**Background**
Pharmacy, university and quality laboratories weigh out a few milligrams of substance into vessels that weigh far more. They need a semi-micro analytical balance for the bench, with a shielded weighing space. We are a small instrument maker who mills, turns and folds sheet in-house and buys in castings and mouldings. We have no spark-erosion machine, and only two fitters can adjust a weighing cell. We plan 3,000 a year.

**Goals**
- Read 0.01 mg up to 42 g and 0.1 mg up to 120 g, wherever the vessel stands on the pan.
- Take vessels up to 70 mm across the base and 180 mm tall, loaded from the left, the right or above. Opening the shield takes one hand and at most 2 N.
- Correct its own span at a key press, without the user handling a weight.
- Survive a 20 N push anywhere on the pan.
- Weigh below the bench with our M3 hook.

**Constraints**
- Closed size within 250 mm wide, 400 mm deep and 380 mm high; mass at most 6.5 kg.
- Use at 10 to 30 °C, on tables up to 0.5° out of level.
- Spills of water and 70% ethanol must not reach the weighing cell. The pan and the pieces close around it lift out without tools.
- Supply from a 12 V, 1 A adapter with a 5.5 x 2.1 mm plug.
- Accept existing cables: 25-pin and 9-pin D-sub (IEC 60807-3, 4-40 UNC screws) and 8-pin round (IEC 60130-9).
- Survive 30 g shocks in a cushioned carton, with loose pieces packed separately.
- Factory cost at most 600 euros.

**Design reasoning**

**Four million steps**

42 g in steps of 0.01 mg is 4.2 million steps, and one step is a force of 98 nN. A strain-gauge beam is cheap, but it resolves perhaps one part in a hundred thousand. I therefore carry the load with a coil in a magnet and measure the current that holds the beam still.

The coil has 600 turns at a mean diameter of about 27 mm, or 51 m of wire. In a field of about 0.3 T that gives 15 N/A. Hung directly under the pan it would need 1.18 / 15 = 79 mA at full load, and 0.7 W in its 115 ohms, right beside the hinges. I put a 10 to 1 lever between them: 9 mm from fulcrum to link, 90 mm from fulcrum to coil. A counterweight sets the balance point near 38 g. At 120 g the coil then holds 82 g through the lever: 0.804 / 10 / 15 = 5.4 mA, or about 3 mW.

**Where the cell goes**

The lever and its counterweight take about 165 mm front to back. Behind the chamber they would add that length to 110 mm of front panel and 172 mm of chamber, about 447 mm against the 400 allowed. So the cell lies in the base, under the pan. The electronics, about 3 W, stand in a vented tower behind the chamber, where their heat rises away from the cell. Foam seals close the cable ways between the two.

**One block, seven hinges**

A vessel at the rim must read the same as one in the middle, so the hanger under the pan rides on two parallel guides. Assembled strip hinges would need clamping and aligning by our two fitters. I cut hanger, guides, link, lever root and fixed end from one 12 mm block of 7075-T6, with hinges 0.1 mm thick. Spark erosion would allow narrow slots, but we have none, so the milled slots are at least 3.5 mm wide and take a 3 mm cutter. This is also where the cost limit bites: the work stays on our own mill.

The guides stand 38 mm apart. Full load at the front rim acts 52.5 mm from the link: 1.18 x 52.5 / 38 = 1.6 N in a guide, which is 1.4 MPa over a 0.1 x 12 mm hinge. At the side rim each guide takes 1.18 x 40 / 38 = 1.24 N crosswise over 55 mm: 6 x 1.24 x 55 / (0.1 x 12²) = 28.4 MPa. 7075-T6 yields near 500 MPa, so strength in use is no problem; parallelism is. Two screws on a split spring arm tune it.

The beam is folded 1.5 mm aluminium, bolted to the block with brass, so that nothing magnetic rides on it. A 3 mm pin through 4.2 mm holes limits it to 0.6 mm each way, which is 0.09 mm at the hanger.

**When someone leans on it**

The 0.1 mm hinges must never take a hand's full push. The pan's carrier sits on a brass cone, held up against a clip by a spring of 0.7 mm wire: about 1.07 N/mm x 5 mm = 5.3 N. Full load, pan, carrier and cone together weigh under 2 N, so the cone stays put in use. Beyond the preload it sinks 1 mm onto a steel ring on the housing. Sixteen ribs, right under its edge, catch the carrier at the same depth when the push is off centre. Four ribs that end 36 mm from the axis would leave the line of support between two of them at only about 26 mm: a push of 20 N at the rim would turn the carrier with 20 x (40 - 26) = 280 N mm, and even pan, carrier and full load would hold it with less than 2 x 26 = 52 N mm. The cone's bore is 28 mm long and slides on PTFE: a push at the rim would lock it only at a friction above 28 / (2 x 40) = 0.35, and PTFE has about 0.1.

Spills meet the same geometry. The ring's top stands 4.5 mm above the floor plate, and the carrier's skirt hangs 2.5 mm below that top. Liquid drains under the plate, which lies 0.5 mm above the coated deck, and away from the stem through gaps of about 10 mm between the ribs. A drop that stays on top of a rib can touch the carrier, 1 mm above, and disturb the reading until it is wiped off.

**A weight nobody touches**

A 100 g stainless ring surrounds the stem. It costs no height above the deck and loads the cell on its axis. A small gear motor turns a cam, a lifter lowers the ring 2 mm onto the stem's cup, and another half turn lifts it off. Parked, it is pressed down by a leaf spring with about 3 N, by estimate. The cam then carries (1 + 3) x 64 / 22 = 12 N, and at a throw of 1 mm that asks 12 N mm of the motor, plus friction. Four posts cast under the deck stop the ring from reaching the stem in a knock.

**Keeping air still**

Hinged doors would swing some 175 mm out to the sides and stir the air. Sliding panes keep the width. Each side door is 3 mm glass weighing 0.33 kg; on a plastic strip, at a friction of 0.3, it moves with about 1 N. It opens 125 mm and leaves a gap of 122 mm, enough for the 113 mm draft ring to come out. The price is space behind: open, the side doors reach 62 mm past the housing and the top door 88 mm.

**Making it**

- Base and case are die-cast in A380 with walls near 3 mm. At 3,000 a year the dies pay, and bosses, grooves, ribs and weight stops come free. They ask for draft.
- Tower and posts keep one section over their height, so they are extruded 6063 and need no third casting die.
- Roof, top frame and handles are moulded ABS.
- Pan and draft ring are pressed from 304 stainless, which bears ethanol.
- Bracket, lever, lifter, cover and panels are laser-cut; most are then folded.
- Stem, cone, carrier, ring weight, yoke and pole plate are turned.
- Motor, magnet, sensors, display, switches and sockets are bought. The sockets sit on the main board, which hangs on its own connector plate and comes out with it.

**Order of assembly**

The magnet goes into the base first. Beam, coil and block are joined on the bench with gauge strips in the slots, then set on dowels. The fitter trims tilt and corner errors while everything is open, then fits the cover. Weight drive and ring follow. The case, already carrying display, tower and posts, closes on the base. Stop ring, spring and cone go in from above; then feet, floor plate, front pane, roof and electronics. Draft ring, carrier, pan and doors come last.

**Against the brief**

- Readability and capacity: to be tested. The current at 120 g is 5.4 mA, but 0.01 mg is only 0.65 nA, and the circuit must prove that.
- Independence of place on the pan: to be tested after trimming.
- Vessels: met. For 70 mm across and 180 mm tall, the pan is 80 mm across, the side openings are 122 mm wide and reach 213 mm above it, and the top one is 142 mm long.
- Opening force: met by calculation, about 1 N for each door against 2 N.
- Own span correction: provided; its accuracy is to be tested.
- 20 N push: to be tested, in the centre, where it lands on the stop ring, and at the rim, where it lands on the ribs. Between two ribs, the line of support is about 39.5 mm from the axis: the push turns the carrier with 20 x (40 - 39.5) = 10 N mm, and pan and carrier alone hold it with 0.53 x 39.5 = 21 N mm. The cone's spring lifts the carrier no higher than the clip lets the cone rise.
- Hook: met; an M3 thread in the hanger lies over a plugged 10 mm hole.
- Size: met, about 219 x 355 x 338 mm with the doors shut, within 250 x 400 x 380 mm.
- Mass: met, 5.3 kg of 6.5 kg.
- Temperature: to be tested. A thermistor in the magnet's yoke supplies the correction.
- Level: met. The front feet screw 5 mm each way, 300 mm ahead of the rear foot, which is 0.95° for a table 0.5° out.
- Spills: the skirt, ring and drain are there; to be tested with liquid. Pan, carrier and draft ring lift out by hand.
- Supply and cables: met by the standard sockets; 3 W / 12 V = 0.25 A of the adapter's 1 A.
- Shocks: to be tested. I estimate that the fulcrum yields at about 37 g sideways, a thin margin over 30 g, and only with pan, carrier and ring packed apart. The guides' hinges must be worked out too before release; if either falls short, beam and hanger need a transport lock, which isn't in the model yet.
- Cost: not costed. The milled block, the extruded tower and the bought motor serve it, but pieces and hours must be added up against 600 euros before release.
- Fitters: open. 3,000 cells a year are 1,500 for each of the two; the time to trim one must be measured on the first cells.

One more trade-off: the sealed key foil stiffens the keys to about 4 N by estimate, and more if the gap beneath it grows.

design.py (build123d, millimetres) builds the pieces and their assembly, and ends with product, the parts list, where each made piece names the folder of its shop programs. Its other words: bodies: what moves as one, the first standing still; joins: how the copies of a body hold; joints: a tree, each at 0 in the pose drawn; stops: copies that meet at the end of a range; loops: pins that close a linkage; followers: pushed along until they touch; springs: their two ends; cables: drawn only; order: each copy with the way it comes from, and how far; show: about six seconds of the product at work; bends: pressed aside as the other moves; carries: the load of its use; yearly: how many are made in a year; spec: the ratings, loads, sizes and flows of such a product. Part 1 of 3:

FILE: design.py
"""Semi-micro analytical balance, 42/120 g. The pan's axis is the product's z axis."""

from functools import cache
from math import atan, cos, degrees, hypot, radians, sqrt, tan

from build123d import *


# Housing
WALL, DRAFT = 3, 2
HALF_WIDTH, REAR_Y, NOSE_REACH, NOSE_R, CORNER_R = 106, 154, 105, 560, 14
KEEL_Z, BELLY_Z, SEAM_Z, DECK_Z, SILL_Z, PLINTH_Z = 8, 19, 60, 81, 84, 87.5
KINK_Y, RAMP_ANGLE, FLARE_ANGLE = -86, 15, 9
BAND_H, CASE_H, SHOULDER_IN = 9, 16, 7.5
KEEL_X, KEEL_FRONT_Y, DECK_X = 83, -135, 85.5
GROOVE_Z, LEDGE_Z, GROOVE_W, TAPE_T, TAPE_END_Y = 72.5, 69.5, 3.8, 0.5, 150
POCKET_X, POCKET_Z, POCKET_SIZE = 40, 38, (58, 34)
LUG_T, LUG_END_Y, SEAL_SCREW = 3, 167, (8, 160)
REAR_FOOT_Y = 142.5
CAP_Y, CAP_Z, CAP_SIZE, CAP_T = -108, 37, (22, 16), 0.5
FOOT_X, FOOT_Y, FOOT_D, FOOT_Z, FOOT_TOP_Z, FOOT_BOSS_Z, FOOT_RIBS = 81, -157, 41, 5, 14, 31, 16
SOLE_D = 17  # the soles reach as far down as the rear foot, so that the balance stands level
STUD_D, STUD_PITCH, STUD_L, KNURL_D, KNURL_Z = 8, 1.25, 36, 11, (2.5, 11.5)
PILLARS = [(x, y) for x in (-66, 66) for y in (-62, 120)]
DOWEL_D, DOWEL_L, CASE_DOWELS = 3, 8, [(-100, 0), (100, 0)]
PAD_X, PAD_Y, PAD_Z, PAD_T, BOSS_Z, PLUG_D = 23, (66.5, 136), 16, 3.5, 21.5, 10
SEAM = Plane((0, KINK_Y, SEAM_Z), x_dir=(1, 0, 0), z_dir=(0, 0, 1))
RAMP, MITRE = SEAM.rotated((RAMP_ANGLE, 0, 0)), SEAM.rotated((90 + RAMP_ANGLE / 2, 0, 0))
PANEL = RAMP.offset(CASE_H)

# Front panel, measured on its own slope
FOIL_T, FOIL_TOP, FOIL_IN, EMBOSS_H = 0.254, -16.5, 10, 0.5  # stock overlay film of 10 mil
WINDOW_V, WINDOW_SIZE, WINDOW_T = -40, (118, 32), 1.5
KEY_V, KEY_PITCH, KEY_SIZE, KEY_TRAVEL = -79, 18.3, 14, 0.3
KEYS = [((k - 2.5) * KEY_PITCH, KEY_V) for k in range(6)]
LEVEL, VIAL_D, VIAL_H, VIAL_Z = (82, -68), 12, 6, 50
PCB_T, DISPLAY_DROP, SWITCH_H, SWITCH_L, LCD_SIZE = 1.6, 10, 3.6, 10.5, (128, 38, 6.5)
DISPLAY_HEADER = (-59.5, -27.5)
DISPLAY_SCREWS = [(-72, -27), (72, -27), (-27.5, -67.5), (27.5, -67.5)]

# Draft shield
GLASS_T, DOOR_X, PANE_Y, TOWER_TOP_Z, ROOF_Z, TOP_Z = 3, 95.8, -76.8, 316.5, 322.5, 329
POST_OUT, POST_IN, SLOT_W, SLOT_FLOOR, LEAD_IN, LEAD_ANGLE = 3.5, 7.3, 3.6, 4.3, 2, 15
TOWER_X, TOWER_FRONT_Y, TOWER_REAR_Y, TOWER_WALL, FLANGE_T, BAY_X, BAY_Y = 93.3, 75, 152, 2.5, 4, 80, 97
TOWER_PORTS = [(x, y) for x in (-89.5, 89.5) for y in (88, 134)]
POSTS = [(-DOOR_X, PANE_Y), (DOOR_X, PANE_Y)]
ROOF_T, ROOF_X, CHAMBER_X, CUP_DEPTH = 3, 93.8, 84, 3
FRAME_X, RAIL_X, FRAME_FRONT_Y, FRAME_REAR_Y, SKIRT_Z, BAR_Z, SKIRT_T, FRAME_T = 102, 86, -84, 146, 311.5, 316.5, 2.3, 3
FRAME_SCREWS = [(x, y) for x in (-91.1, 91.1) for y in (-55, 62)]
GUIDE_NOSE_R = 0.6  # leads the side door's edge past each guide in the top frame
DOOR_Z, DOOR_Y = GROOVE_Z + TAPE_T, PANE_Y + SLOT_FLOOR
SIDE_DOOR, SIDE_HOLE = (176.5, 252.3), (16, 38)
TOP_DOOR, TOP_DOOR_Y, TOP_HOLE = (176, 183.5), -73.5, (0, 20.5)
PANE = (182.4, 235)
HANDLE_L, HANDLE_H, HANDLE_T, HANDLE_RIBS, KNOB_D, KNOB_H, GLASS_HOLE_D = 56, 12, 8, 10, 10, 7, 4
BUMPER_X, BUMPER_D, BUMPER_T = 88, 6, 1.5

# Rear
REBATE_X, REAR_SCREW_X, PANEL_T, PLATE_T, PLATE_TOP_Z = 82.8, 77, 1.5, 1, 122.5
PANEL_SCREW_Z, VENT_Z, VENT_PITCH, VENT_SIZE = (144.5, 297), (156, 166, 287, 297), 50, (32, 2.5)
SOCKET_Z, SOCKET_H, DIN, JACK = 107.5, 6.3, (23.7, 111.5), (-64, 107)  # IEC 60130-9 round socket, IEC 60130-10 jack 5.5 x 2.1
DSUBS = {9: (53.2, 24.99, 16.3), 25: (-28.6, 47.04, 38.4)}  # IEC 60807-3 sockets: place, screw spacing, shell width
JACK_THREAD = (2.84, 0.635)  # 4-40 UNC, as on the hoods of D-sub cables
MAIN_BOARD, BOARD_LIFT, HEADER_V = (142, 89), 1, 82.5
LOOMS = {"display": (-40, -40), "cell": (14, -10), "motor": (44, 34), "park": (57, 44)}  # x of the header and of the way down
LOOM_D, LOOM_Y, LOOM_SLOT, SEAL_T, SEAL_LAP = 3, 119, (104, 8), 3, 5
FLANGE_Y = TOWER_REAR_Y - PANEL_T
BOARD_Y = FLANGE_Y - SOCKET_H

# Pan
PAN_D, PAN_Z, PAN_H, PAN_T, DISH_D, DISH_DEPTH = 80, 98.5, 6, 0.5, 60, 1
RING_D, RING_BORE, RING_FOOT_D, RING_H, RING_RIM_Z, RING_T, RING_PIN_X = 113, 91, 86, 14, 3.2, 0.6, 51.5
COLLAR_D, COLLAR_Z, STEM_HOLE_D, STOP_RING_T, SIDE_PLAY = 17, 85, 11.6, 2, 0.2
PLATE_GAP, PLATE_PADS = 0.5, [(x, y) for x in (-72, 72) for y in (-60, 60)]  # spills drain and dry under the floor plate
FLOOR_Z = DECK_Z + PLATE_GAP + PLATE_T

# Weighing cell
BLOCK_T, BLOCK_Y, BLOCK_Z, GUIDE_T, GUIDE_Y = 12, (-8, 89), (18, 60), 4, (10, 65)
FLEXURE_T, GAP = 0.1, 3.5  # slots take a 3 mm cutter instead of a spark wire
LINK_Y, LINK_FOOT_Z, FULCRUM_Y, FULCRUM_Z, FULCRUM_R, RATIO = 12.5, 32, 21.5, 42.5, 2.5, 10
COIL_Y = FULCRUM_Y + RATIO * (FULCRUM_Y - LINK_Y)
LEVER_Z, LEVER_H, LEVER_TOP_Z, LEVER_BOLT_Y, WASHER_T, SHEET_T = 49, 9, 57.5, (34, 60), 0.5, 1.5
LEVER_X = BLOCK_T / 2 + WASHER_T + SHEET_T
STOP_Y, STOP_PLAY, SLIT_Y, BLOCK_SCREW_Y, BLOCK_DOWELS = 78.5, 0.6, 137.5, (75, 82.5), [(3, 71), (-3, 86.5)]
ARM_T, NECK_T, CORNER_BIAS, CORNER_SCREWS = 2, 3, 0.01, [(-3, 85.5), (3, 85.5)]
SPLIT_W, SPLIT_SAW_D, SPLIT_Y, SPLIT_Z = 0.6, 20, 76.5, 62.5
COUNTER_Y, COUNTER_Z, COUNTER_H, COUNTER_BOLT_Y, TRIM_Y, TRIM_Z, FITTED_D = (-22, -10), 32, 8, -13.5, -19, 46.5, 3.1
YOKE_D, YOKE_BORE, YOKE_H, YOKE_FLOOR, YOKE_SCREW_R, SPACER_L = 42, 30.4, 25, 5, 18, 20
PILOT_D, PILOT_L, PROBE_D, PROBE_L, PROBE_Z, PROBE_DEPTH = 8, 2.5, 2.4, 10, 2.25, 18
MAGNET_D, MAGNET_H, MAGNET_SEAT, POLE_D, POLE_H = 22, 10, 0.5, 23, 5
FORMER_BORE, FORMER_D, FORMER_WALL, FORMER_DEPTH, WINDING_H, HUB_D = 24.2, 29, 0.8, 8, 6, 7
POLE_Z = PAD_Z + YOKE_FLOOR - MAGNET_SEAT + MAGNET_H
FORMER_Z = POLE_Z + (POLE_H - WINDING_H) / 2 - FORMER_WALL
FORMER_H = LEVER_TOP_Z - SHEET_T - FORMER_Z
LID_Z = PAD_Z + YOKE_H
DETECTOR_Z = LID_Z + SHEET_T + SPACER_L
SENSOR_X, COIL_PADS, PROBE_PADS, CELL_HEADER = LEVER_X - SHEET_T / 2, (11, -6), (-19, 20), (LOOMS["cell"][1], LOOM_Y - COIL_Y)
COVER_X, COVER_Y, COVER_TOP_Z, COVER_SCREWS = 30, (27, 145.5), 76, [(-40, 85), (40, 85)]
COVER_SLOT = (22, 8)

# Stem and overload spring
CUP_D, CUP_T, SPRING_SEAT_Z, SPINDLE_D, STEM_TOP_Z, OVERLOAD_TRAVEL = 20, 2, 64, 3.93, 95.6, 1
SLEEVE_D, SLEEVE_Z, BARREL_D, BARREL_Z, CONE_H, CONE_D, CONE_TAPER = 6.2, 66, 9, 74, 6, 13, 0.2
CARRIER_Z, CARRIER_HUB_D, SKIRT_BORE, CARRIER_T, LEDGE_T, TRIM_STOCK = 84.5, 23, 20, 2, 0.75, 0.05
SPRING_WIRE, SPRING_D, SPRING_COILS, SPRING_FREE, CLIP_GROOVE, CLIP_T = 0.7, 8.6, 4, 15, 3.2, 0.6
CONE_Z, DISC_Z = COLLAR_Z + STOP_RING_T + OVERLOAD_TRAVEL, PAN_Z - PAN_H - TRIM_STOCK - LEDGE_T
RIBS, RIB_T, RIB_TOP, RIB_ROOT = 16, 3, (36, 41), (35.3, 43.1)  # under the carrier's edge, so that a push at the rim between two ribs can't tip it

# Built-in weight and its lifter
WEIGHT_D, WEIGHT_BORE, WEIGHT_H, WEIGHT_CHAMFER, WEIGHT_LIFT = 48, 14, 7.6, 1.5, 2
WEIGHT_Z = BLOCK_Z[1] + CUP_T + WEIGHT_LIFT
WEIGHT_STOPS, WEIGHT_STOP_D, WEIGHT_STOP_GAP, WEIGHT_STOP_Z = 4, 6, 1.3, 67
BRACKET_X, BRACKET_Y, BRACKET_TOP_Z, BRACKET_SCREWS = 23.5, (-72, -16), 66, [(0, -57.5), (-16.8, -21), (16.8, -21)]
PIVOT_Y, PIVOT_Z, CAM_Y, CAM_Z, CAM_D, CAM_THROW, CAM_T, CAM_X = -64, 60, -42, 43.5, 16, 1, 4.5, 20
LIFTER_X, LIFTER_Z, VANE_Y, VANE_Z, PARK_Y = 21.6, CAM_Z + CAM_THROW + CAM_D / 2, -33, 32, -32
MOTOR_SCREW_PITCH, PARK_SCREW_X, COLUMN_X, COLUMN_L = 9, 9.5, 38, 50
RETAINER_T, RAMP_X, GUARD_GAP, RETAINER_PRELOAD = 0.25, (13, 33), 1.2, 1
RETAINER_Z = WEIGHT_Z + WEIGHT_H
COLUMN_Z = RETAINER_Z + GUARD_GAP - COLUMN_L

UP, DOWN, LEFT, RIGHT, FRONT, BACK = (0, 0, 1), (0, 0, -1), (-1, 0, 0), (1, 0, 0), (0, -1, 0), (0, 1, 0)
STANDING, HANGING = (Align.CENTER, Align.CENTER, Align.MIN), (Align.CENTER, Align.CENTER, Align.MAX)
SIDES = (-1, 1)
PITCH = {3: 0.5, 4: 0.7, 8: 1.25}


def slope(angle):
    return tan(radians(angle))


def hole(at, along, d, depth, **more):
    return dict(at=tuple(at), along=tuple(along), d=d, depth=depth, **more)


def tapped(at, along, size, length):
    return hole(at, along, {3: 2.5, 4: 3.3, 8: 6.8}[size], length + 4 * PITCH[size], tap=size, tap_depth=length)


def reamed(at, along, d, depth):
    return hole(at, along, round(d - 0.2, 1), depth, ream=d)


def drilled(holes):
    """What drill, reamer and tap take away."""
    cuts = []
    for h in holes:
        r, wide = h["d"] / 2, h.get("tap", h.get("ream", h["d"])) / 2
        length = h.get("tap_depth", h["depth"])
        tip = [(r, length), (r, h["depth"])] if "tap" in h else []
        cuts.append(Plane(h["at"], z_dir=h["along"]) * turned([(0, 0), (wide, 0), (wide, length), *tip, (0, h["depth"] + 0.6 * r)]))
    return cuts


def turned(profile):
    with BuildPart() as piece:
        with BuildSketch(Plane.XZ):
            Polygon(*profile, align=None)
        revolve(axis=Axis.Z)
    return piece.part


def boss(x, y, tip_z, root_z, d, draft=DRAFT):
    """A drafted round boss or core pin, d across at its tip."""
    return Pos(x, y) * turned([(0, tip_z), (d / 2, tip_z), (d / 2 + abs(root_z - tip_z) * slope(draft), root_z), (0, root_z)])


def pad(x, y, tip_z, root_z, draft=DRAFT, radius=0, plane=Plane.XY):
    """A drafted block that spans x and y at its tip."""
    with BuildPart() as piece:
        for z in (tip_z, root_z):
            grow = abs(z - tip_z) * slope(draft)
            with BuildSketch(plane.offset(z)) as level:
                with Locations((sum(x) / 2, sum(y) / 2)):
                    Rectangle(abs(x[1] - x[0]) + 2 * grow, abs(y[1] - y[0]) + 2 * grow)
                if radius:
                    fillet(level.vertices(), radius + grow)
        loft(ruled=True)
    return piece.part


def bend(plane, at, length, quadrant):
    """A right-angled bend in sheet, inside radius one thickness, about the point at."""
    with BuildPart() as piece:
        with BuildSketch(plane):
            with Locations(at):
                Circle(2 * SHEET_T)
                Circle(SHEET_T, mode=Mode.SUBTRACT)
                Rectangle(4, 4, align=tuple(Align.MIN if q > 0 else Align.MAX for q in quadrant), mode=Mode.INTERSECT)
        extrude(amount=length)
    return piece.part


def trough(half_width, y, z, way):
    """The web of a sheet channel with its two bends: outer face at z, legs toward way."""
    end, flat = Plane.XZ.offset(-y[1]), half_width - 2 * SHEET_T
    with BuildPart() as piece:
        add(pad((-flat, flat), y, z, z + way * SHEET_T, 0))
        add([bend(end, (s * flat, z + way * 2 * SHEET_T), y[1] - y[0], (s, -way)) for s in SIDES])
    return piece.part


# ---------------------------------------------------------------- housing

def plan(inset, wall=0, shift=0):
    """The housing's outline, measured from the kink in the seam."""
    nose, rear = inset + wall + shift - NOSE_REACH, REAR_Y - KINK_Y - inset / 2 - wall
    with BuildSketch() as outline:
        with Locations((0, nose + NOSE_R)):
            Circle(NOSE_R)
        with Locations((0, rear)):
            Rectangle(2 * (HALF_WIDTH - inset - wall), 400, align=(Align.CENTER, Align.MAX), mode=Mode.INTERSECT)
        fillet(outline.vertices(), CORNER_R - inset - wall)
    return outline.sketch


def hull(rings, wall=0, blend=0):
    """Rings (inset, rise) lofted over the seam: level behind the kink, sloping in front of it."""
    halves = []
    for plane, lean, keep in ((SEAM, 0, Keep.BOTTOM), (RAMP, slope(RAMP_ANGLE), Keep.TOP)):
        with BuildPart() as half:
            for inset, rise in rings:
                with BuildSketch(plane.offset(rise)):
                    add(plan(inset, wall, rise * lean))
            loft(ruled=True)
            if blend:
                heights = lambda edge: [plane.to_local_coords(edge @ t).Z for t in (0, 1)]
                fillet([e for e in half.edges() if min(heights(e)) > 1 and max(heights(e)) - min(heights(e)) < 0.01], blend)
            split(bisect_by=MITRE, keep=keep)
        halves.append(half.part)
    return halves[0] + halves[1]


def tub(wall):
    """The base's outer form, or with wall its hollow."""
    deep, over = 46, 1 if wall else 0
    with BuildPart() as piece:
        add(hull([(deep * slope(FLARE_ANGLE), -deep), (-over * slope(FLARE_ANGLE), over)], wall))
        split(bisect_by=Plane.XY.offset(BELLY_Z + wall))
        fillet(piece.edges().group_by(Axis.Z)[0], 1.5 if wall else 3)
        rear_draft = slope(FLARE_ANGLE) / 2
        for z in (KEEL_Z + wall, BELLY_Z + wall + 4):
            x, front = KEEL_X - wall + (z - KEEL_Z) * slope(3), KEEL_FRONT_Y + wall - (z - KEEL_Z) * slope(3)
            rear = REAR_Y - wall - (SEAM_Z - z) * rear_draft
            with BuildSketch(Plane.XY.offset(z)) as keel:
                Polygon((-x, rear), (-x, front + 13), (25 - x, front), (x - 25, front), (x, front + 13), (x, rear), align=None)
                fillet(keel.vertices(), 3)
        loft(ruled=True)
        fillet(piece.edges().group_by(Axis.Z)[0], 1 if wall else 1.5)
    return piece.part


def rear_foot():
    with BuildPart() as fin:
        add(pad((-4.2, 4.2), (REAR_FOOT_Y - 5.5, REAR_FOOT_Y + 5.5), 0, KEEL_Z + 1, 4))
        fillet(fin.edges().group_by(Axis.Z)[0].filter_by(Axis.X), 5)
    return fin.part


def rear_pockets():
    (w, h), floor = POCKET_SIZE, REAR_Y - 4.5
    return [pad((s * POCKET_X - w / 2, s * POCKET_X + w / 2), (POCKET_Z - h / 2, POCKET_Z + h / 2), -floor, -REAR_Y - 1, 8, 4, Plane.XZ) for s in SIDES]


@cache
def base_skin():
    with BuildPart() as skin:
        add(tub(0))
        add(rear_foot())
        add(rear_pockets(), mode=Mode.SUBTRACT)
        add(pad((2.5 - PAD_X, PAD_X - 2.5), (PAD_Y[0] + 2.5, PAD_Y[1] - 2.5), PAD_Z - PAD_T, KEEL_Z - 1, 8, 4), mode=Mode.SUBTRACT)
        add([boss(x, y, SEAM_Z - WALL, KEEL_Z - 1, 9) for x, y in PILLARS], mode=Mode.SUBTRACT)
        add([boss(s * FOOT_X, FOOT_Y, FOOT_BOSS_Z + 0.5, BELLY_Z - 1, 5.4) for s in SIDES], mode=Mode.SUBTRACT)
    return skin.part


@cache
def base_room(stock=0):
    w, h = POCKET_SIZE
    with BuildPart() as room:
        add(tub(WALL))
        add([pad((s * POCKET_X - w / 2 - 2, s * POCKET_X + w / 2 + 2), (REAR_Y - 7, REAR_Y + 5), POCKET_Z + h / 2 + WALL, KEEL_Z, 1, 3) for s in SIDES], mode=Mode.SUBTRACT)
        add(pad((-PAD_X, PAD_X), PAD_Y, PAD_Z + stock, KEEL_Z, 8, 6), mode=Mode.SUBTRACT)
        add([boss(x, y, SEAM_Z, KEEL_Z, 14.5) for x, y in PILLARS], mode=Mode.SUBTRACT)
        add([boss(s * FOOT_X, FOOT_Y, FOOT_BOSS_Z, BELLY_Z, 14) for s in SIDES], mode=Mode.SUBTRACT)
        add([boss(x, y, z, KEEL_Z, 6.5) for x, y, z in BASE_BOSSES], mode=Mode.SUBTRACT)
        add([boss(x, y, SEAM_Z, BELLY_Z, 7) for x, y in CASE_DOWELS], mode=Mode.SUBTRACT)
    return room.part


def cap_plane():
    """The base's left face at the oval cap."""
    flare = RAMP.from_local_coords((-cos(radians(FLARE_ANGLE)), 0, -cos(radians(90 - FLARE_ANGLE)))) - RAMP.origin
    depth = RAMP.to_local_coords(Vector(0, CAP_Y, CAP_Z)).Z
    return Plane((-HALF_WIDTH - depth * slope(FLARE_ANGLE), CAP_Y, CAP_Z), x_dir=RAMP.y_dir, z_dir=flare)


BASE_BOSSES = [*[(x, y, BOSS_Z) for x, y in BRACKET_SCREWS + COVER_SCREWS], *[(s * COLUMN_X, 0, COLUMN_Z) for s in SIDES]]
BASE_HOLES = [
    *[tapped(top, DOWN, 3, 7.5) for top in BASE_BOSSES],
    *[tapped((s * FOOT_X, FOOT_Y, BELLY_Z), UP, STUD_D, FOOT_BOSS_Z - BELLY_Z + 3) for s in SIDES],
    *[hole((x, y, SEAM_Z), DOWN, 4.8, WALL + 1) for x, y in PILLARS],
    *[hole((0, y, PAD_Z), DOWN, 4.5, PAD_T + 1) for y in BLOCK_SCREW_Y],
    *[hole((0, COIL_Y + s * YOKE_SCREW_R, PAD_Z), DOWN, 3.4, PAD_T + 1) for s in SIDES],
    *[reamed((x, y, PAD_Z), DOWN, DOWEL_D - 0.02, PAD_T + 1) for x, y in BLOCK_DOWELS],
    *[reamed((x, y, SEAM_Z), DOWN, DOWEL_D - 0.02, DOWEL_L / 2 + 1) for x, y in CASE_DOWELS],
    reamed((0, COIL_Y, PAD_Z), DOWN, PILOT_D, PAD_T + 1),
    hole((0, 0, KEEL_Z), UP, PLUG_D, WALL + 1),  # for the hook that weighs below, a loose accessory
    hole(cap_plane().origin, -cap_plane().z_dir, 6, WALL + 1),  # service port
]


def make_base():
    with BuildPart() as base:
        add(base_skin())
        add(base_room(), mode=Mode.SUBTRACT)
        add(drilled(BASE_HOLES), mode=Mode.SUBTRACT)
    return base.part


def tower_plan(inset=0):
    """The tower's outline, with the concave wall toward the chamber."""
    right = [(BAY_X, TOWER_FRONT_Y), (91, TOWER_FRONT_Y), (91, 84), (TOWER_X, 84), (TOWER_X, TOWER_REAR_Y)]
    with BuildSketch() as outline:
        with BuildLine():
            Polyline(*right, *[(-x, y) for x, y in reversed(right)])
            ThreePointArc((-BAY_X, TOWER_FRONT_Y), (0, BAY_Y), right[0])
        make_face()
        if inset:
            offset(amount=-inset, kind=Kind.INTERSECTION)
    return outline.sketch


def dome(wall):
    """The case's outer form, or with wall its hollow: shoulder, riser, deck and plinth."""
    top = SEAM_Z + CASE_H
    with BuildPart() as piece:
        if wall:
            add(hull([(0, -1), (0.4, BAND_H - 1), (5.9, CASE_H - wall)], wall, 1.5))
        else:
            add(hull([(0, 0), (0.4, BAND_H), (SHOULDER_IN, CASE_H)], 0, 4))
        with BuildPart(mode=Mode.PRIVATE) as riser:
            with BuildSketch(Plane((0, -106, 69.5 - 1.2 * wall), x_dir=RIGHT, z_dir=(0, -slope(10), 1))):
                Rectangle(196 - wall, 28 - wall, align=(Align.CENTER, Align.MIN))
            with BuildSketch(Plane.XY.offset(SILL_Z - 1.2 * wall - (wall > 0))):
                with Locations((0, -85)):
                    Rectangle(170 - wall, 6.3 - wall, align=(Align.CENTER, Align.MIN))
            loft(ruled=True)
            fillet([e for e in riser.edges() if e.center().Z > 76 - 1.2 * wall and e.center().Y < -80 - wall], 4 - wall)
        add(riser.part)
        for z, x, y in ((top - 1 - wall, 94.5 - wall / 3, -84), (DECK_Z - wall, DECK_X - wall / 3, -82)):
            with BuildSketch(Plane.XY.offset(z)):
                with Locations((0, y)):
                    Rectangle(2 * x, 190 + x - DECK_X, align=(Align.CENTER, Align.MIN))
        loft(ruled=True)
        for z, grow in ((SEAM_Z + 2, 0.9), (PLINTH_Z - wall, 0)):
            with BuildSketch(Plane.XY.offset(z)):
                add(tower_plan(wall + 0.001 - grow))
        loft(ruled=True)
    return piece.part


def pan_rib():
    # Its top catches the carrier when the pan is pushed off centre, and its slope centres the draft ring
    with BuildPart() as rib:
        for z, (inner, outer), t in ((DECK_Z - 1, RIB_ROOT, RIB_T + 1), (DISC_Z - OVERLOAD_TRAVEL, RIB_TOP, RIB_T)):
            with BuildSketch(Plane.XY.offset(z)):
                with Locations((inner, 0)):
                    RectangleRounded(outer - inner, t, 1, align=(Align.MIN, Align.CENTER))
        loft(ruled=True)
    return rib.part


def level_spot():
    return PANEL.from_local_coords(LEVEL)


@cache
def case_skin():
    (w, h), spot = WINDOW_SIZE, level_spot()
    with BuildPart() as skin:
        add(dome(0))
        add(pad((-15, 15), (REAR_Y - 8, LUG_END_Y), SEAM_Z + LUG_T, SEAM_Z, 3, 4))
        add(boss(0, 0, COLLAR_Z, DECK_Z - 1, COLLAR_D, 3))
        add([boss(x, y, DECK_Z + PLATE_GAP, DECK_Z - 1, 8, 30) for x, y in PLATE_PADS])
        with PolarLocations(0, RIBS, 45):
            add(pan_rib())
        for s in SIDES:
            add(pad((s * DOOR_X - GROOVE_W / 2, s * DOOR_X + GROOVE_W / 2), (DOOR_Y, REAR_Y + 5), GROOVE_Z, DECK_Z, 3), mode=Mode.SUBTRACT)
            add(pad((s * (DOOR_X - POST_IN - 0.3), s * 110), (PANE_Y - POST_OUT - 0.3, PANE_Y + POST_IN + 0.3), GROOVE_Z, SILL_Z + 1, 3), mode=Mode.SUBTRACT)
        add(pad((-w / 2 - 3.2, w / 2 + 3.2), (WINDOW_V - h / 2 - 2.7, WINDOW_V + h / 2 + 2.7), -WINDOW_T, 1, 19, 1, PANEL), mode=Mode.SUBTRACT)
        add(pad((-w / 2, w / 2), (WINDOW_V - h / 2, WINDOW_V + h / 2), -WALL - 0.5, -1, 19, 1, PANEL), mode=Mode.SUBTRACT)
        add(boss(spot.X, spot.Y, VIAL_Z, spot.Z + 4, VIAL_D + 0.6), mode=Mode.SUBTRACT)  # room to set the vial true in its cement
        add(boss(0, 0, DECK_Z - WALL - 0.5, COLLAR_Z + 1, STEM_HOLE_D, 3), mode=Mode.SUBTRACT)
        add(Pos(Y=LOOM_Y) * pad(*[(-size / 2, size / 2) for size in LOOM_SLOT], PLINTH_Z - WALL - 0.5, PLINTH_Z + 1, 5, 3), mode=Mode.SUBTRACT)
    return skin.part


@cache
def case_room():
    spot = level_spot()
    with BuildPart() as room:
        add(dome(WALL))
        add([pad((s * 92, s * 110), (-83, REAR_Y + 5), LEDGE_Z, DECK_Z, 4) for s in SIDES], mode=Mode.SUBTRACT)
        add([boss(x, y, LEDGE_Z, PLINTH_Z, 6.6) for x, y in TOWER_PORTS], mode=Mode.SUBTRACT)
        add([boss(x, y, SEAM_Z, PLINTH_Z, 8, 1.5) for x, y in PILLARS], mode=Mode.SUBTRACT)
        add([boss(x, y, SEAM_Z, LEDGE_Z + 1, 7) for x, y in CASE_DOWELS], mode=Mode.SUBTRACT)
        add([boss(s * RING_PIN_X, 0, DECK_Z - 7, DECK_Z, 8) for s in SIDES], mode=Mode.SUBTRACT)
        with PolarLocations((WEIGHT_D + WEIGHT_STOP_D) / 2 + WEIGHT_STOP_GAP, WEIGHT_STOPS, 45):  # they keep the weight off the stem in a knock from the side
            add(boss(0, 0, WEIGHT_STOP_Z, DECK_Z, WEIGHT_STOP_D), mode=Mode.SUBTRACT)
        add([PANEL * boss(x, v, -DISPLAY_DROP, -1, 6, RAMP_ANGLE + DRAFT) for x, v in DISPLAY_SCREWS], mode=Mode.SUBTRACT)
        add(boss(spot.X, spot.Y, VIAL_Z - 2.5, spot.Z + 2, VIAL_D + 5), mode=Mode.SUBTRACT)
    return room.part


CASE_HOLES = [
    *[tapped((x, y, SEAM_Z), UP, 4, 11) for x, y in PILLARS],
    *[hole((x, y, PLINTH_Z), DOWN, 3.6, PLINTH_Z - LEDGE_Z + 1) for x, y in TOWER_PORTS],
    *[hole((x, y, GROOVE_Z), DOWN, 3.6, GROOVE_Z - LEDGE_Z + 1) for x, y in POSTS],
    *[tapped(PANEL.from_local_coords((x, v, -DISPLAY_DROP)), PANEL.z_dir, 3, 5.5) for x, v in DISPLAY_SCREWS],
    *[hole(PANEL.from_local_coords(key), -PANEL.z_dir, 8, WALL + 1) for key in KEYS],
    *[reamed((s * RING_PIN_X, 0, DECK_Z), DOWN, 4, 9) for s in SIDES],
    reamed((*CASE_DOWELS[0], SEAM_Z), UP, DOWEL_D + 0.04, DOWEL_L / 2 + 1.5),
    hole((*CASE_DOWELS[1], SEAM_Z), UP, DOWEL_D + 0.3, DOWEL_L / 2 + 1.5),  # wider, for the scatter of the dowels' distance
    tapped((*SEAL_SCREW, SEAM_Z + LUG_T), DOWN, 3, LUG_T + 1),
    hole((-5, SEAL_SCREW[1] + 0.5, SEAM_Z + LUG_T), DOWN, 6, LUG_T + 1),  # for a padlock
]


def make_case():
    with BuildPart() as case:
        add(case_skin())
        add(case_room(), mode=Mode.SUBTRACT)
        add(drilled(CASE_HOLES), mode=Mode.SUBTRACT)
    return case.part


def loom_seal(slot, holes):
    """Self-adhesive foam over a cable slot; a knife cut from each hole to the edge lets the loom in"""
    with BuildPart() as seal:
        with BuildSketch():
            RectangleRounded(slot[0] + 2 * SEAL_LAP, slot[1] + 2 * SEAL_LAP, 2)
            with Locations([(x, 0) for x in holes]):
                Circle(LOOM_D / 2, mode=Mode.SUBTRACT)
        extrude(amount=SEAL_T)
    return seal.part


def make_plinth_seal():
    return loom_seal(LOOM_SLOT, [x for _, x in LOOMS.values()])


def make_cover_seal():
    return loom_seal(COVER_SLOT, [0])


def make_side_cap():
    with BuildPart() as cap:
        with BuildSketch():
            Ellipse(CAP_SIZE[0] / 2, CAP_SIZE[1] / 2)
        extrude(amount=CAP_T)
    return cap.part


STUD_HEAD = [(KNURL_D / 2 - 0.5, KNURL_Z[0]), (KNURL_D / 2, KNURL_Z[0] + 0.5), (KNURL_D / 2, KNURL_Z[1])]
STUD_SHANK = [(STUD_D / 2 + 0.5, KNURL_Z[1]), (STUD_D / 2, KNURL_Z[1] + 0.5), (STUD_D / 2, STUD_L - 0.8), (STUD_D / 2 - 0.8, STUD_L)]


def make_foot_stud():
    return turned([(0, KNURL_Z[0]), *STUD_HEAD, *STUD_SHANK, (0, STUD_L)])


def foot_form(grow, reach=0):
    """The section of the foot's wheel, grown outward."""
    rim, top = FOOT_D / 2 - 1 + grow, FOOT_TOP_Z + min(grow, 0)
    with BuildSketch() as form:
        with BuildLine():
            ThreePointArc((rim, FOOT_Z + 1.5), (rim - 2.6, (FOOT_Z + 1.5 + top) / 2 + 0.4), (rim - 7, top))
            Polyline((rim - 7, top), (reach, top), (reach, FOOT_Z), (rim + 0.05, FOOT_Z), (rim, FOOT_Z + 1.5))
        make_face()
    return form.sketch


def make_foot_wheel():
    with BuildPart() as wheel:
        with BuildSketch(Plane.XZ):
            add(foot_form(0))
        revolve(axis=Axis.Z)
        with BuildPart(mode=Mode.PRIVATE) as rib:
            with BuildSketch(Plane.XZ):
                add(foot_form(1, 11))
            extrude(amount=2, both=True)
            add(pad((0, FOOT_D), (-0.7, 0.7), FOOT_TOP_Z, FOOT_Z), mode=Mode.INTERSECT)
        with PolarLocations(0, FOOT_RIBS):
            add(rib.part)
        with BuildSketch(Plane.XZ):
            add(foot_form(-2.2))
        revolve(axis=Axis.Z, mode=Mode.SUBTRACT)
        add(boss(0, 0, 0, FOOT_TOP_Z - 1, SOLE_D - 1))
        fillet(wheel.edges().sort_by(Axis.Z)[0], 2)
        add(make_foot_stud(), mode=Mode.SUBTRACT)
    return wheel.part


# ---------------------------------------------------------------- front panel

def foil_plan():
    w, h = WINDOW_SIZE
    with BuildSketch() as foil:
        add(plan(FOIL_IN, shift=CASE_H * slope(RAMP_ANGLE)))
        split(bisect_by=Plane.XZ.offset(-FOIL_TOP))
        fillet(foil.vertices().group_by(Axis.Y)[-1], 1.5)
        with BuildSketch(mode=Mode.SUBTRACT) as window:
            with Locations((0, WINDOW_V)):
                Rectangle(w, h)
            chamfer(window.vertices().group_by(Axis.Y)[0], 4)
        with Locations(LEVEL):
            Circle(VIAL_D / 2, mode=Mode.SUBTRACT)
    return foil.sketch


def key_pillows(lift):
    half = KEY_SIZE / 2 - EMBOSS_H
    return [pad((x - half, x + half), (v - half, v + half), EMBOSS_H + lift, lift, 45, 1) for x, v in KEYS]


def make_key_foil():
    with BuildPart() as foil:
        add(foil_plan())
        extrude(amount=FOIL_T)
        add(key_pillows(FOIL_T))
        add(key_pillows(0), mode=Mode.SUBTRACT)
    return foil.part


def make_window():
    with BuildPart() as window:
        with BuildSketch():
            RectangleRounded(WINDOW_SIZE[0] + 6, WINDOW_SIZE[1] + 5, 1.5)
        extrude(amount=WINDOW_T)
    return window.part


def make_display_board():
    """Its origin lies under the middle of the window."""
    with BuildPart() as board:
        with BuildSketch() as outline:
            half = [(78, 21), (78, -14), (67, -14), (67, -46)]
            Polygon(*[(-x, y) for x, y in half], *reversed(half), align=None)
            fillet(outline.vertices(), 2)
            with Locations([(x, v - WINDOW_V) for x, v in DISPLAY_SCREWS]):
                Circle(1.6, mode=Mode.SUBTRACT)
        extrude(amount=PCB_T)
    return board.part


# ---------------------------------------------------------------- draft shield

def tower_section():
    with BuildSketch() as section:
        add(tower_plan())
        add(tower_plan(TOWER_WALL), mode=Mode.SUBTRACT)
        with Locations((0, FLANGE_Y)):
            Rectangle(2 * (REBATE_X + TOWER_WALL), TOWER_WALL, align=(Align.CENTER, Align.MAX))
            Rectangle(2 * (REAR_SCREW_X + 4), FLANGE_T, align=(Align.CENTER, Align.MAX))
            Rectangle(2 * REBATE_X, 5, align=(Align.CENTER, Align.MIN), mode=Mode.SUBTRACT)
            Rectangle(2 * (REAR_SCREW_X - 4), 10, mode=Mode.SUBTRACT)
        with Locations(TOWER_PORTS):
            Circle(3.2)
    return section.sketch


TOWER_H, POST_H = TOWER_TOP_Z - PLINTH_Z, TOWER_TOP_Z - GROOVE_Z
TOWER_HOLES = [
    *[tapped((x, y, z), way, 3, 10.5) for x, y in TOWER_PORTS for z, way in ((0, UP), (TOWER_H, DOWN))],
    *[tapped((s * REAR_SCREW_X, FLANGE_Y, z - PLINTH_Z), FRONT, 3, FLANGE_T + 1) for s in SIDES for z in (SOCKET_Z, *PANEL_SCREW_Z)],
]
POST_HOLES = [tapped((0, 0, 0), UP, 3, 10.5), tapped((0, 0, POST_H), DOWN, 3, 10.5)]


def make_tower():
    with BuildPart() as tower:
        add(tower_section())
        extrude(amount=TOWER_H)
        add(drilled(TOWER_HOLES), mode=Mode.SUBTRACT)
    return tower.part


def post_section():
    """One slot for the door, one for the pane; the planes of both cross at the origin."""
    with BuildSketch() as section:
        Polygon((POST_OUT, -POST_OUT), (POST_OUT, POST_IN), (-POST_OUT, POST_IN), (-POST_OUT, POST_OUT),
                (-POST_IN, POST_OUT), (-POST_IN, -POST_OUT), align=None)
        fillet(section.vertices().sort_by_distance((POST_OUT, -POST_OUT))[0], 1.5)
        half = [(SLOT_W / 2, SLOT_FLOOR), (SLOT_W / 2, POST_IN - LEAD_IN), (SLOT_W / 2 + LEAD_IN * slope(LEAD_ANGLE), POST_IN)]  # the flare leads the door in
        with Locations(Rot(Z=0), Rot(Z=90)):
            Polygon(*half, *[(-x, y) for x, y in reversed(half)], align=None, mode=Mode.SUBTRACT)
    return section.sketch


def make_post():
    with BuildPart() as post:
        add(post_section())
        extrude(amount=POST_H)
        add(drilled(POST_HOLES), mode=Mode.SUBTRACT)
    return post.part


def make_roof():
    """The tower's lid, with the two ledges on which the top door slides."""
    under, front = ROOF_Z - ROOF_T, PANE_Y - POST_OUT
    with BuildPart() as roof:
        with BuildSketch(Plane.XY.offset(ROOF_Z)):
            with Locations((0, front)):
                Rectangle(2 * ROOF_X, TOWER_REAR_Y - front, align=(Align.CENTER, Align.MIN))
            with Locations((0, TOP_DOOR_Y + 3)):
                Rectangle(2 * CHAMBER_X, BAY_Y + 5 - TOP_DOOR_Y, align=(Align.CENTER, Align.MIN), mode=Mode.SUBTRACT)
            add(tower_plan())
        extrude(amount=-ROOF_T, taper=1)
        with BuildSketch(Plane.XY.offset(under)):
            add(tower_plan(0.1))
            add(tower_plan(2.2), mode=Mode.SUBTRACT)
            with Locations(TOWER_PORTS):
                Rectangle(2 * (TOWER_X - TOWER_PORTS[-1][0] - 0.1), 10)
            with Locations((0, PANE_Y)):
                Rectangle(2 * ROOF_X - 1, 2)
        extrude(amount=TOWER_TOP_Z - under, taper=1)
        add([pad((s * (CHAMBER_X + 0.2), s * (CHAMBER_X + 1.8)), (PANE_Y + POST_IN + 1, TOWER_FRONT_Y - 1.5), SKIRT_Z + 0.5, under + 0.5, 1) for s in SIDES])
        add([boss(x, y, TOWER_TOP_Z, ROOF_Z, 6.8, 1) for x, y in POSTS])
        add([boss(x, y, TOWER_TOP_Z - 1, ROOF_Z + 1, 3.5, 1) for x, y in POSTS + TOWER_PORTS], mode=Mode.SUBTRACT)
        add([boss(x, y, ROOF_Z - CUP_DEPTH + 0.4, ROOF_Z + 1, 6.1, 1) for x, y in TOWER_PORTS], mode=Mode.SUBTRACT)
        add([boss(x, y, under - 1, ROOF_Z + 1, 2.7, 1) for x, y in FRAME_SCREWS], mode=Mode.SUBTRACT)
    return roof.part


def make_top_frame():
    """Two rails and a crossbar that cover the doors' edges."""
    ceiling, bar_y = TOP_Z - FRAME_T, (FRAME_FRONT_Y + 1.4, -71)
    inner = FRAME_X - SKIRT_T - 0.3
    with BuildPart() as frame:
        add([pad((s * (RAIL_X + 0.3), s * (FRAME_X - 0.3)), (FRAME_FRONT_Y + 0.3, FRAME_REAR_Y - 0.3), TOP_Z, SKIRT_Z, 1, 1.5) for s in SIDES])
        fillet(frame.edges().group_by(Axis.Z)[-1], 1.4)
        with BuildPart(mode=Mode.PRIVATE) as bar:
            add(pad((-RAIL_X - 3, RAIL_X + 3), bar_y, TOP_Z, BAR_Z, 1))
            fillet(bar.edges().group_by(Axis.Z)[-1].filter_by(Axis.X), 1.2)
        add(bar.part)
        add(pad((-inner, inner), (PANE_Y - POST_OUT - 0.1, FRAME_REAR_Y + 1), ceiling, SKIRT_Z - 1, 1), mode=Mode.SUBTRACT)
        add(pad((-90, 90), (TOP_DOOR_Y - 1.8, TOP_DOOR_Y), ROOF_Z, ceiling + 0.5, 0.5))  # the top door's stop
        for s in SIDES:
            add(pad((s * 88.5, s * 90.3), (TOP_DOOR_Y - 1, FRAME_REAR_Y - 2), ROOF_Z, ceiling + 0.5, 1))
            add([pad((s * (DOOR_X + GLASS_T / 2 + 0.5), s * (inner + 1)), (y, y + 1.4), SKIRT_Z + 4, ceiling + 0.5, 0.5, GUIDE_NOSE_R) for y in range(-55, 141, 39)])  # door guides
        add([boss(x, y, ROOF_Z, ceiling + 0.5, 5, 1) for x, y in FRAME_SCREWS])
        add([boss(x, y, TOP_Z - 1, ROOF_Z - 1, 1.7, 0.5) for x, y in FRAME_SCREWS], mode=Mode.SUBTRACT)
    return frame.part


def glass(size, hole_at=None, centred=False):
    with BuildPart() as pane:
        with BuildSketch():
            RectangleRounded(*size, 1, align=(Align.CENTER if centred else Align.MIN, Align.MIN))
            if hole_at:
                with Locations(hole_at):
                    Circle(GLASS_HOLE_D / 2, mode=Mode.SUBTRACT)
        extrude(amount=GLASS_T)
    return pane.part


def make_front_pane():
    return glass(PANE, centred=True)


def make_side_door():
    return glass(SIDE_DOOR, SIDE_HOLE)


def make_top_door():
    return glass(TOP_DOOR, TOP_HOLE, centred=True)


HANDLE_HOLES = [tapped((0, 0, 0), UP, 3, 8)]


def handle_blank():
    rim, web, pitch = 2, 4, 4.8
    with BuildPart() as half:
        with BuildSketch(Plane.XZ) as outline:
            with Locations((0, HANDLE_H)):
                Rectangle(HANDLE_L, HANDLE_H + 3, align=(Align.CENTER, Align.MAX))
            fillet(outline.vertices().group_by(Axis.Y)[-1], 10)
        extrude(amount=HANDLE_T / 2, taper=2)
        fillet(half.edges().group_by(Axis.Y)[0].filter_by(lambda e: e.center().Z > -2), 1)
        split(bisect_by=Plane.XY)
        with BuildSketch(Plane.XZ.offset(web / 2)) as field:
            with Locations((0, HANDLE_H - rim)):
                Rectangle(HANDLE_L - 2 * rim, HANDLE_H - rim - 1.5, align=(Align.CENTER, Align.MAX))
            fillet(field.vertices().group_by(Axis.Y)[-1], 8)
        extrude(amount=HANDLE_T, mode=Mode.SUBTRACT)
        for k in range(HANDLE_RIBS):
            x = (k - (HANDLE_RIBS - 1) / 2) * pitch
            add(pad((x - 0.5, x + 0.5), (1, HANDLE_H - 1.5 - 2.2 * (abs(x) > 20)), HANDLE_T / 2 - 0.8, 1, 10, plane=Plane.XZ))
        add(pad((-2.4, 2.4), (1, HANDLE_H - 1.5), HANDLE_T / 2 - 1, 1, 3, plane=Plane.XZ))
        mirror(about=Plane.XZ)
    return half.part


def make_handle():
    with BuildPart() as handle:
        add(handle_blank())
        add(drilled(HANDLE_HOLES), mode=Mode.SUBTRACT)
    return handle.part


# ---------------------------------------------------------------- rear: x runs as seen from behind

def make_rear_panel():
    with BuildPart() as panel:
        with BuildSketch():
            with Locations((0, PLATE_TOP_Z + 0.2)):
                RectangleRounded(2 * REBATE_X - 0.8, TOWER_TOP_Z - PLATE_TOP_Z - 0.6, 1, align=(Align.CENTER, Align.MIN))
            with Locations([(k * VENT_PITCH, z) for k in (-1, 0, 1) for z in VENT_Z]):
                SlotOverall(*VENT_SIZE, mode=Mode.SUBTRACT)
            with Locations([(s * REAR_SCREW_X, z) for s in SIDES for z in PANEL_SCREW_Z]):
                Circle(1.8, mode=Mode.SUBTRACT)
        extrude(amount=PANEL_T)
    return panel.part


def d_shell(width, height):
    with BuildSketch() as shell:
        Trapezoid(width + 0.7, height, 80, rotation=180)
        fillet(shell.vertices(), 2)
    return shell.sketch


def make_connector_plate():
    with BuildPart() as plate:
        with BuildSketch():
            with Locations((0, PLINTH_Z + 0.3)):
                RectangleRounded(2 * REBATE_X - 0.8, PLATE_TOP_Z - PLINTH_Z - 0.5, 1, align=(Align.CENTER, Align.MIN))
            for x, spacing, width in DSUBS.values():
                with Locations((-x, SOCKET_Z)):
                    add(d_shell(width + 4.2, 11.4), mode=Mode.SUBTRACT)  # IEC 60807-3 cut-out for mounting from behind
                    with GridLocations(spacing, 0, 2, 1):
                        Circle(1.65, mode=Mode.SUBTRACT)
            with Locations((-DIN[0], DIN[1])):
                Circle(8.5, mode=Mode.SUBTRACT)
            with Locations((-JACK[0], JACK[1])):
                RectangleRounded(10.5, 12.5, 1, mode=Mode.SUBTRACT)
            with Locations([(s * REAR_SCREW_X, SOCKET_Z) for s in SIDES]):
                Circle(1.8, mode=Mode.SUBTRACT)
        extrude(amount=PLATE_T)
    return plate.part


def make_main_board():
    """It hangs on the connector plate, and comes out with it between the tower's flanges."""
    with BuildPart() as board:
        with BuildSketch():
            with Locations((0, BOARD_LIFT)):
                RectangleRounded(*MAIN_BOARD, 1, align=(Align.CENTER, Align.MIN))
        extrude(amount=PCB_T)
    return board.part


# ---------------------------------------------------------------- pan

def make_floor_plate():
    front = PANE_Y + GLASS_T / 2 + 0.5
    with BuildPart() as plate:
        with BuildSketch() as outline:
            with Locations((0, front)):
                Rectangle(2 * CHAMBER_X, BAY_Y + 5 - front, align=(Align.CENTER, Align.MIN))
            add(tower_plan(-1), mode=Mode.SUBTRACT)
            fillet(outline.vertices().filter_by(lambda v: abs(v.X) > CHAMBER_X - 1), 2)
            Circle(COLLAR_D / 2 + 0.8, mode=Mode.SUBTRACT)
            with PolarLocations(sum(RIB_ROOT) / 2, RIBS, 45):
                RectangleRounded(RIB_ROOT[1] - RIB_ROOT[0] + 1.2, RIB_T + 2.2, 1, mode=Mode.SUBTRACT)
            with GridLocations(2 * RING_PIN_X, 0, 2, 1):
                Circle(2.3, mode=Mode.SUBTRACT)
        extrude(amount=PLATE_T)
    return plate.part


PIN_SHANK = [(1.7, -6), (2.01, -5.3), (2.01, 0), (3.5, 0)]
PIN_STUD = [(3.5, PLATE_GAP), (2, PLATE_GAP), (2, 7), (1.5, 7.5)]


def make_ring_pin():
    """It places the floor plate, which lies on its shoulder and is earthed through it."""
    return turned([(0, PIN_SHANK[0][1]), *PIN_SHANK, *PIN_STUD, (0, PIN_STUD[-1][1])])


STOP_RING_BORE = [(BARREL_D / 2 + SIDE_PLAY + 1, 0), (BARREL_D / 2 + SIDE_PLAY, 1), (BARREL_D / 2 + SIDE_PLAY, STOP_RING_T)]


def make_stop_ring():
    """Bonded on the collar, centred on the stem by a gauge: the cone lands on its face under overload, and in its bore under a knock from the side."""
    return turned([(COLLAR_D / 2, STOP_RING_T), (COLLAR_D / 2, 0), *STOP_RING_BORE])


def ring_sheet(inner, past):
    """The draft ring: a foot, an upright wall, a crest and a crowned cone."""
    wall, edge, low = (RING_BORE + RING_T) / 2, (RING_D - RING_T) / 2, RING_T / 2
    with BuildPart() as ring:
        with BuildSketch(Plane.XZ):
            with BuildLine():
                FilletPolyline((inner, low), (wall, low), (wall, RING_H + 2), (edge - 3.2, 8.8), (edge + past * 3.2 / 5.6, RING_RIM_Z - past), radius=(1.6, 1.6, 15))
            trace(line_width=RING_T)
        revolve(axis=Axis.Z)
    return ring.part


def make_draft_ring():
    with BuildPart() as ring:
        add(ring_sheet(RING_FOOT_D / 2, 2))
        Cylinder(RING_D / 2, 3 * RING_H, mode=Mode.INTERSECT)
    return ring.part

def pan_form(t, depth=PAN_H):
    """What lies under the pan's top skin, or t lower and further in under its underside."""
    r, dish = PAN_D / 2 - t, DISH_D / 2
    with BuildPart() as form:
        with BuildSketch(Plane.XZ) as half:
            Polygon((0, -depth), (r, -depth), (r, -t), (dish, -t), (dish - 9, -t - DISH_DEPTH), (0, -t - DISH_DEPTH), align=None)
            fillet(half.vertices().sort_by_distance((r, 0))[0], 4 * PAN_T - t)
            fillet(half.vertices().sort_by_distance((dish - 9, -t - DISH_DEPTH))[0], 60)
        revolve(axis=Axis.Z)
        for s in SIDES:  # two marks at the rim
            with Locations(Plane((s * (r + 1 + t), 0, 5.4 - t), z_dir=(-s, 0, 0.13))):
                Cylinder(6.3, 12, mode=Mode.SUBTRACT)
    return form.part


def make_pan():
    with BuildPart() as pan:
        add(pan_form(0))
        add(pan_form(PAN_T, PAN_H + 1), mode=Mode.SUBTRACT)
    return pan.part


CARRIER_H, SKIRT_H, RIM_H = DISC_Z + CARRIER_T - CARRIER_Z, CONE_Z + 0.5 - CARRIER_Z, DISC_Z + LEDGE_T - CARRIER_Z
cone_radius = lambda z: (CONE_D - CONE_TAPER * (z - CONE_Z)) / 2
CARRIER_UNDER = [(CARRIER_HUB_D / 2 - 0.5, 0), (CARRIER_HUB_D / 2, 0.5), (CARRIER_HUB_D / 2, RIM_H - LEDGE_T), (PAN_D / 2, RIM_H - LEDGE_T)]
CARRIER_TOP = [(PAN_D / 2, RIM_H), (PAN_D / 2 - PAN_T - 0.2, RIM_H), (PAN_D / 2 - PAN_T - 0.2, CARRIER_H - 0.4), (PAN_D / 2 - PAN_T - 0.6, CARRIER_H)]
CARRIER_BORE = [(cone_radius(CARRIER_Z + CARRIER_H), CARRIER_H), (cone_radius(CARRIER_Z + SKIRT_H), SKIRT_H), (SKIRT_BORE / 2, SKIRT_H), (SKIRT_BORE / 2, 0)]


def make_carrier():
    """The pan's rim stands on its ledge, so that no push tips it; its skirt hangs over the collar and sheds spills."""
    return turned(CARRIER_UNDER + CARRIER_TOP + CARRIER_BORE)


CONE_SLEEVE = [(SLEEVE_D / 2, SLEEVE_Z - CONE_Z), (SLEEVE_D / 2, BARREL_Z - CONE_Z), (BARREL_D / 2, BARREL_Z - CONE_Z), (BARREL_D / 2, 0), (CONE_D / 2, 0)]


def make_cone():
    """Its long bore slides on the stem's PTFE coat even under a push at the pan's rim."""
    return turned([(2, SLEEVE_Z - CONE_Z), *CONE_SLEEVE, (cone_radius(CONE_Z + CONE_H), CONE_H), (2, CONE_H)])


SPIGOT_L, CLIP_Z = 8, CONE_Z + CONE_H - BLOCK_Z[1]
STEM_UNDER = [(SPINDLE_D / 2 - 0.4, -SPIGOT_L), (SPINDLE_D / 2, 0.4 - SPIGOT_L), (SPINDLE_D / 2, 0), (5, 0), (5, 0.5), (CUP_D / 2, 0.5)]
STEM_OVER = [(CUP_D / 2, CUP_T), (8.4, CUP_T), (6.4, SPRING_SEAT_Z - BLOCK_Z[1]), (SPINDLE_D / 2, SPRING_SEAT_Z - BLOCK_Z[1]),
             (SPINDLE_D / 2, STEM_TOP_Z - BLOCK_Z[1] - 0.3), (SPINDLE_D / 2 - 0.3, STEM_TOP_Z - BLOCK_Z[1])]


def make_stem():
    with BuildPart() as stem:
        add(turned([(0, -SPIGOT_L), *STEM_UNDER, *STEM_OVER, (0, STEM_OVER[-1][1])]))
        add(Pos(Z=CLIP_Z - 0.05) * tube(6, CLIP_GROOVE, CLIP_T + 0.05), mode=Mode.SUBTRACT)  # groove for DIN 6799 3.2
    return stem.part


def tube(d, bore, length):
    return turned([(bore / 2, 0), (d / 2, 0), (d / 2, length), (bore / 2, length)])


def make_overload_spring():
    return tube(SPRING_D, SPRING_D - 2 * SPRING_WIRE, BARREL_Z - SPRING_SEAT_Z)


# ---------------------------------------------------------------- weighing cell: sketches lie in the product's y and z

def cell_section():
    """Hanger, two guides, link, lever and fixed end in one piece, parted by slots and joined by seven notch hinges.

    The upper guide's root stands on a neck with a split spring arm. Its notch is cut a little low, and two screws pull the arm's halves down until
    the guides are parallel: both together trim the corner error fore and aft, one against the other sideways.
    """
    (front, rear), (low, high), r = BLOCK_Y, BLOCK_Z, GUIDE_T / 2
    lower, upper = low + GUIDE_T + GAP / 2, high - GUIDE_T - GAP / 2
    before, behind, tail = LINK_Y - r - GAP / 2, LINK_Y + r + GAP / 2, GUIDE_Y[1] + 1.5
    under_arm = high - ARM_T - GAP / 2
    slots = [((before, lower), (tail, lower), GAP), ((before, upper), (tail, upper), GAP),
             ((before, LINK_FOOT_Z - 1), (before, upper), GAP), ((behind, lower), (behind, FULCRUM_Z + 0.5), GAP),
             ((tail, FULCRUM_Z), (tail, upper), GAP), ((tail + GAP + NECK_T, under_arm), (rear + GAP, under_arm), GAP),
             ((FULCRUM_Y + FULCRUM_R + FLEXURE_T / 2, FULCRUM_Z), (tail - 0.75, FULCRUM_Z), 2 * FULCRUM_R),
             ((behind + 0.75, FULCRUM_Z), (FULCRUM_Y - FULCRUM_R - FLEXURE_T / 2, FULCRUM_Z), 2 * FULCRUM_R)]
    notch = r + FLEXURE_T / 2
    with BuildSketch() as section:
        Polygon((front, low), (tail + 2, low), (tail + 2, PAD_Z), (rear, PAD_Z), (rear, high), (front, high), align=None)
        fillet(section.vertices().sort_by_distance((tail + 2, low))[0], 1.6)
        for start, end, width in slots:
            middle = (Vector(start) + Vector(end)) / 2
            SlotCenterPoint(middle, end, width, mode=Mode.SUBTRACT)
        hinges = [(GUIDE_Y[0], low + r), (GUIDE_Y[1], low + r), (GUIDE_Y[0], high - r), (GUIDE_Y[1], high - r - CORNER_BIAS)]
        with Locations([(y, z + s * notch) for y, z in hinges for s in SIDES]):
            Circle(r, mode=Mode.SUBTRACT)
        with Locations([(LINK_Y + s * notch, z) for z in (LINK_FOOT_Z, FULCRUM_Z) for s in SIDES]):
            Circle(r, mode=Mode.SUBTRACT)
    return section.sketch


BLOCK_HOLES = [
    reamed((0, 0, BLOCK_Z[1]), DOWN, 4, SPIGOT_L + 2), tapped((0, 0, PAD_Z), UP, 3, 9),
    *[tapped((0, y, PAD_Z), UP, 4, 10) for y in BLOCK_SCREW_Y], *[reamed((x, y, PAD_Z), UP, DOWEL_D + 0.02, 6) for x, y in BLOCK_DOWELS],
    *[hole((x, y, BLOCK_Z[1]), DOWN, 3.2, ARM_T + GAP - 1) for x, y in CORNER_SCREWS],
    *[tapped((x, y, BLOCK_Z[1] - ARM_T - GAP + 1), DOWN, 3, 7) for x, y in CORNER_SCREWS],
]


def make_cell_block():
    with BuildPart() as block:
        with BuildSketch(Plane.YZ):
            add(cell_section())
            with Locations([(y, LEVER_Z) for y in LEVER_BOLT_Y]):
                Circle(FITTED_D / 2, mode=Mode.SUBTRACT)
            with Locations((STOP_Y, LEVER_Z)):
                Circle(1.5, mode=Mode.SUBTRACT)
        extrude(amount=BLOCK_T / 2, both=True)
        with BuildSketch(Plane.YZ):
            SlotCenterPoint((BLOCK_Y[1], SPLIT_Z), (SPLIT_Y, SPLIT_Z), SPLIT_SAW_D)
        extrude(amount=SPLIT_W / 2, both=True, mode=Mode.SUBTRACT)
        add(drilled(BLOCK_HOLES), mode=Mode.SUBTRACT)
    return block.part


def cheek(half_width, side):
    """The plane of a channel's leg, from which it is extruded one thickness toward +x."""
    return Plane.YZ.offset(half_width - SHEET_T if side > 0 else -half_width)


LEVER_BOLTS = [*[(y, LEVER_Z) for y in LEVER_BOLT_Y], (COUNTER_BOLT_Y, COUNTER_Z)]
